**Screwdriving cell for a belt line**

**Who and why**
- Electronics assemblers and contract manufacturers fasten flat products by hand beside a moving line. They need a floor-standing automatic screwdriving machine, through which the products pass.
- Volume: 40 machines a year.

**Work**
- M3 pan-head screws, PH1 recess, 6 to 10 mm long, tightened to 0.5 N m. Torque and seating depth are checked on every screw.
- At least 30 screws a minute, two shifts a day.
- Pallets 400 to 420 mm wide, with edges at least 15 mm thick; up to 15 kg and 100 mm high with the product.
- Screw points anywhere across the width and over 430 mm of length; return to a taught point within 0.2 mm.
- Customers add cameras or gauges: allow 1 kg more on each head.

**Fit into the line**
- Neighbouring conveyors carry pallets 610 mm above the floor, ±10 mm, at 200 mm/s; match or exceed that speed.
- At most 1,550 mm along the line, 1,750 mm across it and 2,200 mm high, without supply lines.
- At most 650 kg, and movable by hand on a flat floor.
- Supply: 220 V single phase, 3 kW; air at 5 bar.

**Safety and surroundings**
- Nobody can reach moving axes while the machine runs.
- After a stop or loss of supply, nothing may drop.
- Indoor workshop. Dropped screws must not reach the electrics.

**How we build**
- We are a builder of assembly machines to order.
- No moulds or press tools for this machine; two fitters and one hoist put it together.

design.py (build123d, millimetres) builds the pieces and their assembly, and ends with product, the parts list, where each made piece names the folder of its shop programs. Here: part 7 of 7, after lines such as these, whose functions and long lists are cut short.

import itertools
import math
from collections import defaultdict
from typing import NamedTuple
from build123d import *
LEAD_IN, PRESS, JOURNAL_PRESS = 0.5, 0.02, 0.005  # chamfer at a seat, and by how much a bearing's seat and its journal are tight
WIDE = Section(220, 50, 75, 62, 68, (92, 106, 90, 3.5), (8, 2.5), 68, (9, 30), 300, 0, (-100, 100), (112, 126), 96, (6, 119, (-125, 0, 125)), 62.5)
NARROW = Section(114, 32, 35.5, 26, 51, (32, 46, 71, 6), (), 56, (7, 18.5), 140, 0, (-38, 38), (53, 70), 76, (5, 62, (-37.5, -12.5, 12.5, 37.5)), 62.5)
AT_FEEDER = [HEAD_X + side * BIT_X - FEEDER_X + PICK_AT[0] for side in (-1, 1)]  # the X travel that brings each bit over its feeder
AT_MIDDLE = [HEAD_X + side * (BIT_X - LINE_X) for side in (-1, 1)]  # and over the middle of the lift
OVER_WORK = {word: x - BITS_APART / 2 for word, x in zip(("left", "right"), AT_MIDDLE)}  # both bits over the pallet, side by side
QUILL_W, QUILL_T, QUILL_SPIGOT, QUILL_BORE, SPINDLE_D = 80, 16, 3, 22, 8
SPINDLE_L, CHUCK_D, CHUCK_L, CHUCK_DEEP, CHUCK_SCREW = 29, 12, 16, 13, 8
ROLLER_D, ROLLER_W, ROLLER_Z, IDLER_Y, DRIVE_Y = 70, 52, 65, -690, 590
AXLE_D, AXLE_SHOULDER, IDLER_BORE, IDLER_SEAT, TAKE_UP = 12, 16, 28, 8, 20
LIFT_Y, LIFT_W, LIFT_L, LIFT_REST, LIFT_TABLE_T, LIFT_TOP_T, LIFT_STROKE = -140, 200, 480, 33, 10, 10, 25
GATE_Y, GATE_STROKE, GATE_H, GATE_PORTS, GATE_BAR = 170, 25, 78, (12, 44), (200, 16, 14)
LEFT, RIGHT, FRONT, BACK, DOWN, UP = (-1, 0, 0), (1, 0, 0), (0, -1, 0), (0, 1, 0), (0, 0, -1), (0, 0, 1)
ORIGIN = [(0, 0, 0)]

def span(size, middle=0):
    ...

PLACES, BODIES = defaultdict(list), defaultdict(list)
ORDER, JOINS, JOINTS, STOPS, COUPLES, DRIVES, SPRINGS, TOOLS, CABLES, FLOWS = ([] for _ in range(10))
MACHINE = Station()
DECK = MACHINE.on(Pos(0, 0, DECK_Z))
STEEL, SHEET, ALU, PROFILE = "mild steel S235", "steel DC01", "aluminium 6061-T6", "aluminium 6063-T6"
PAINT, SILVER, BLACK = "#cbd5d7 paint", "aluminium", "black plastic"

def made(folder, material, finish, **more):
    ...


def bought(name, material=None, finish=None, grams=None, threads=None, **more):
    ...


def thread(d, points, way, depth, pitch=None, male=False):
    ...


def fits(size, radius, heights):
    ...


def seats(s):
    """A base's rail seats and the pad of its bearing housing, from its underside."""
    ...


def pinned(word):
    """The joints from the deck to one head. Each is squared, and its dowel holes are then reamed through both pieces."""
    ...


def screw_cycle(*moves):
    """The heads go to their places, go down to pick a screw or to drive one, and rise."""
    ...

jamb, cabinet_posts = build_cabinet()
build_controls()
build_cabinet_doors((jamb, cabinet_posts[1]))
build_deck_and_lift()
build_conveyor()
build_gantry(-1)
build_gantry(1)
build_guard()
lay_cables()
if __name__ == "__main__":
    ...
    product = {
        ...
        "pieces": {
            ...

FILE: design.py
            "Button nut": bought("hex lock nut M22x1, 26 across flats", "brass", "nickel", 5, thread(22, ORIGIN, UP, 3, 1)),
            "Start button": bought("push button 22 mm, green, 1 NO", "PA6", "green plastic", 45, thread(22, ORIGIN, DOWN, 12, 1, male=True)),
            "Reset button": bought("push button 22 mm, blue, 1 NO", "PA6", "blue plastic", 45, thread(22, ORIGIN, DOWN, 12, 1, male=True)),
            "Pendant holder": bought("teach pendant, 320 x 240 display, 24 V 3 W, with its holder", "steel", "black paint", 90),
            "Pendant": bought("teach pendant, 320 x 240 display, 24 V 3 W, with its holder", "ABS", BLACK, 420),
            "Double catch": bought("double magnetic catch for profile 30, with two coded door switches", "PA6-GF30", "grey plastic", 70),
            "Side hinge stile": made("side_hinge_stile", PROFILE, SILVER),
            "Side door stile": made("side_door_stile", PROFILE, SILVER),
            "Corner cleat": bought("corner cleat 19 x 12 for mitred door profile", "aluminium", SILVER, 30),
            "Side door rail": made("side_door_rail", PROFILE, SILVER),
            "Side pane": made("side_pane", "acrylic", "clear"),
            "Pane pull": bought("snap-in recessed pull 38 x 94, for a 4 pane", "ABS", "chrome", 16),
            "Strike": bought("self-adhesive strike plate for a magnetic catch, 18 x 44, with the switch's coded tag", "steel", "zinc steel", 6),
            "Hinge post leaf": bought("profile hinge 46 x 43, stainless, 15 kg a pair", "stainless steel", "stainless steel", 38),
            "Hinge door leaf": bought("profile hinge 46 x 43, stainless, 15 kg a pair", "stainless steel", "stainless steel", 26),
            "End hinge stile": made("end_hinge_stile", PROFILE, SILVER),
            "End door stile": made("end_door_stile", PROFILE, SILVER),
            "End door rail": made("end_door_rail", PROFILE, SILVER),
            "End pane": made("end_pane", "acrylic", "clear"),
            "Single catch": bought("magnetic catch for profile 30, with a coded door switch", "PA6-GF30", "grey plastic", 40),
            "Button screw M3x6": bought("ISO7380 M3x6"),
            "Button screw M3x8": bought("ISO7380 M3x8"),
            "Button screw M4x6": bought("ISO7380 M4x6"),
            "Button screw M4x8": bought("ISO7380 M4x8"),
            "Button screw M4x10": bought("ISO7380 M4x10"),
            "Button screw M4x12": bought("ISO7380 M4x12"),
            "Button screw M5x8": bought("ISO7380 M5x8"),
            "Button screw M5x10": bought("ISO7380 M5x10"),
            "Button screw M5x12": bought("ISO7380 M5x12"),
            "Button screw M5x16": bought("ISO7380 M5x16"),
            "Button screw M8x20": bought("ISO7380 M8x20"),
            "Countersunk screw M6x20": bought("ISO10642 M6x20"),
            "Countersunk screw M6x25": bought("ISO10642 M6x25"),
            "Countersunk screw M6x40": bought("ISO10642 M6x40"),
            "Screw M3x8": bought("ISO4762 M3x8"),
            "Screw M3x10": bought("ISO4762 M3x10"),
            "Screw M3x12": bought("ISO4762 M3x12"),
            "Screw M3x16": bought("ISO4762 M3x16"),
            "Screw M4x10": bought("ISO4762 M4x10"),
            "Screw M4x12": bought("ISO4762 M4x12"),
            "Screw M4x16": bought("ISO4762 M4x16"),
            "Screw M4x20": bought("ISO4762 M4x20"),
            "Screw M4x25": bought("ISO4762 M4x25"),
            "Screw M4x30": bought("ISO4762 M4x30"),
            "Screw M5x10": bought("ISO4762 M5x10"),
            "Screw M5x12": bought("ISO4762 M5x12"),
            "Screw M5x16": bought("ISO4762 M5x16"),
            "Screw M5x20": bought("ISO4762 M5x20"),
            "Screw M5x50": bought("ISO4762 M5x50"),
            "Screw M6x10": bought("ISO4762 M6x10"),
            "Screw M6x16": bought("ISO4762 M6x16"),
            "Screw M6x20": bought("ISO4762 M6x20"),
            "Screw M6x30": bought("ISO4762 M6x30"),
            "Screw M6x35": bought("ISO4762 M6x35"),
            "Screw M6x40": bought("ISO4762 M6x40"),

            "Screw M6x80": bought("ISO4762 M6x80"),
            "Screw M8x20": bought("ISO4762 M8x20"),
            "Screw M8x25": bought("ISO4762 M8x25"),
            "Slot strip 85": bought("slot cover strip, slot 8, cut to 85", "PVC", "#1663c7 plastic", 1, flexible=True),
            "Slot strip 115": bought("slot cover strip, slot 8, cut to 115", "PVC", "#1663c7 plastic", 2, flexible=True),
            "Slot strip 265": bought("slot cover strip, slot 8, cut to 265", "PVC", "#1663c7 plastic", 4, flexible=True),
            "Slot strip 295": bought("slot cover strip, slot 8, cut to 295", "PVC", "#1663c7 plastic", 5, flexible=True),
            "Slot strip 435": bought("slot cover strip, slot 8, cut to 435", "PVC", "#1663c7 plastic", 7, flexible=True),
            "Slot strip 506": bought("slot cover strip, slot 8, cut to 506", "PVC", "#1663c7 plastic", 8, flexible=True),
            "Slot strip 730": bought("slot cover strip, slot 8, cut to 730", "PVC", "#1663c7 plastic", 12, flexible=True),
            "Slot strip 768": bought("slot cover strip, slot 8, cut to 768", "PVC", "#1663c7 plastic", 12, flexible=True),
            "Slot strip 826": bought("slot cover strip, slot 8, cut to 826", "PVC", "#1663c7 plastic", 13, flexible=True),
            "Slot strip 1000": bought("slot cover strip, slot 8, cut to 1000", "PVC", "#1663c7 plastic", 16, flexible=True),
            "Slot strip 1080": bought("slot cover strip, slot 8, cut to 1080", "PVC", "#1663c7 plastic", 17, flexible=True),
            "Slot strip 1088": bought("slot cover strip, slot 8, cut to 1088", "PVC", "#1663c7 plastic", 17, flexible=True),
            "Slot strip 1118": bought("slot cover strip, slot 8, cut to 1118", "PVC", "#1663c7 plastic", 18, flexible=True),
            "Slot strip 1380": bought("slot cover strip, slot 8, cut to 1380", "PVC", "#1663c7 plastic", 22, flexible=True),
        },
        "bodies": dict(BODIES),
        "joins": JOINS,
        # The ranges of X, Y and Z end at the buffers; the limit sensors trip 6 (X), 15 (Y) and 8 (Z) before them. Both bits reach the
        # middle of the conveyor inside their limits. The controller keeps the bits BITS_APART from each other in X, and holds the
        # two Y axes level while either bit is within 160 of the conveyor's middle. It lets no head run X or Y together with Z or its spindle.
        "joints": JOINTS,
        "stops": STOPS,
        "couples": COUPLES,
        "drives": DRIVES,  # a cylinder's rated force is that at 5 bar, and its peak that at 6
        "tools": TOOLS,
        "springs": SPRINGS,
        # Supply: 220 V 25 A, in 4 mm2 through the gland, main switch (32 A), C25 breaker, filter (30 A) and contactor (32 A). From
        #   there a C16 breaker feeds the four servo drives of each gantry (2.8 A rated, 8.4 A peak each) by way of the terminal row,
        #   in 1.5 mm2. A C6 breaker ahead of the contactor feeds the power supply. The rail units lie under a screwed shroud.
        # Earth, 4 mm2: its own stud on the mounting plate, which earths the units on it; wires bond the welded cabinet, the deck and
        #   both doors, on seats that are masked for coating. Each motor is earthed by a core of its power lead.
        # 24 V 14.6 A from the power supply, in 2.5 mm2 to the fuse row: belt drive by way of the belt contactor (8 A, fuse 10 A,
        #   1.5 mm2); controller with touch screen, pendant, feeders, brakes and sensors (3.6 A, fuse 4 A, 0.5 mm2); I/O board (1 A,
        #   fuse 2 A); safety relay with both coils and the dump valve (0.7 A, fuse 1 A); light and fan (a 1 A fuse each, 0.25 mm2).
        # Air at 5 bar, 6 at most: service unit, 8 mm tube, dump valve, manifold; valves 1 and 7 work the drivers, 2 and 6 the ejectors,
        #   3 the gate, 4 the lift and 5 the clamp. The I/O board switches the valves and the signal tower. A regulator in each
        #   driver's down line sets the thrust on the screw: 30 N at 4 bar.
        # Drives 1 to 4 (left) and 5 to 8 (right) run Y, X, Z and the spindle, on the controller's bus. Each motor has a power and an
        #   encoder lead, and Z a third from the drive's brake output. The leads in the chains are high-flex ones for a radius of five
        #   diameters, and 4.5 thick at most: they bend to 8 diameters in X and to 6 in Y.
        # The three sensors of each module share a lead to the controller's inputs; that of Z also takes the vacuum switch and the
        #   depth sensor, which tells a seated screw from a high one, and that the bit is up. The feeders and the
        #   sensors of lift, clamp and gate have a lead each. The belt motor's cable carries its phases and Hall signals.
        # The stop button and the door switches, in series, go to the safety relay. It drops both contactors and the dump valve,
        #   which empties the cylinders but for the air under lift and gate, and tells the controller; the reset button closes it again. The springs then hold the
        #   drivers up, the brakes Z, and check valves the lift and the gate. Start button, touch screen and pendant go to the controller.
        "cables": CABLES,
        # Set screws, pivot screws, take-up screws, float pins and all screws on the gantries go in with thread lock.
        "order": ORDER,
        "show": [
            {"move": {"gate": GATE_STROKE, "conveyor": 540}, "seconds": 0.8},
            {"move": {"lift": LIFT_STROKE, "clamp": 40}, "seconds": 0.5},
            *screw_cycle((0, *AT_FEEDER), (340, *OVER_WORK.values()), (340, *AT_FEEDER), (190, AT_MIDDLE[0], AT_FEEDER[1]), (60, AT_FEEDER[0], AT_MIDDLE[1])),
            {"move": {"left x": 0, "right x": 0, "left y": 0, "right y": 0, "lift": 0, "clamp": 0, "gate": 0}, "seconds": 0.9},
        ],
        "carries": [{"on": ["Lift plate-1"], "newtons": 400}],  # pallet and work, and the thrust of both drivers
        "tolerances": {  # on the sizes as drawn, these give k6 journals and N7 seats
            "Spindle": fits("js6", (SPINDLE_D + JOURNAL_PRESS) / 2, [SPINDLE_L / 4]),
            "Spindle plate": fits("JS7", (QUILL_BORE - PRESS) / 2, [QUILL_T / 2]),
            "Idler axle": fits("js6", (AXLE_D + JOURNAL_PRESS) / 2, span(ROLLER_W - IDLER_SEAT)),
            "Idler roller": fits("JS7", (IDLER_BORE - PRESS) / 2, span(ROLLER_W - IDLER_SEAT)),
            "Y base": seats(WIDE), "Left X base": seats(NARROW), "Right X base": seats(NARROW), "Z base": seats(NARROW),
            "together": [["Deck", "Y base"], ["Y base", "Bearing housing"], ["Z base", "Bearing housing"], ["Narrow carriage", "Head plate"], *pinned("Left"), *pinned("Right")],
        },
        "spec": {"grams": 500000, "volts": 220, "watts": 3000, "flows": FLOWS, "mates": [["Screen plate-1", "VESA 100"]]},
    }
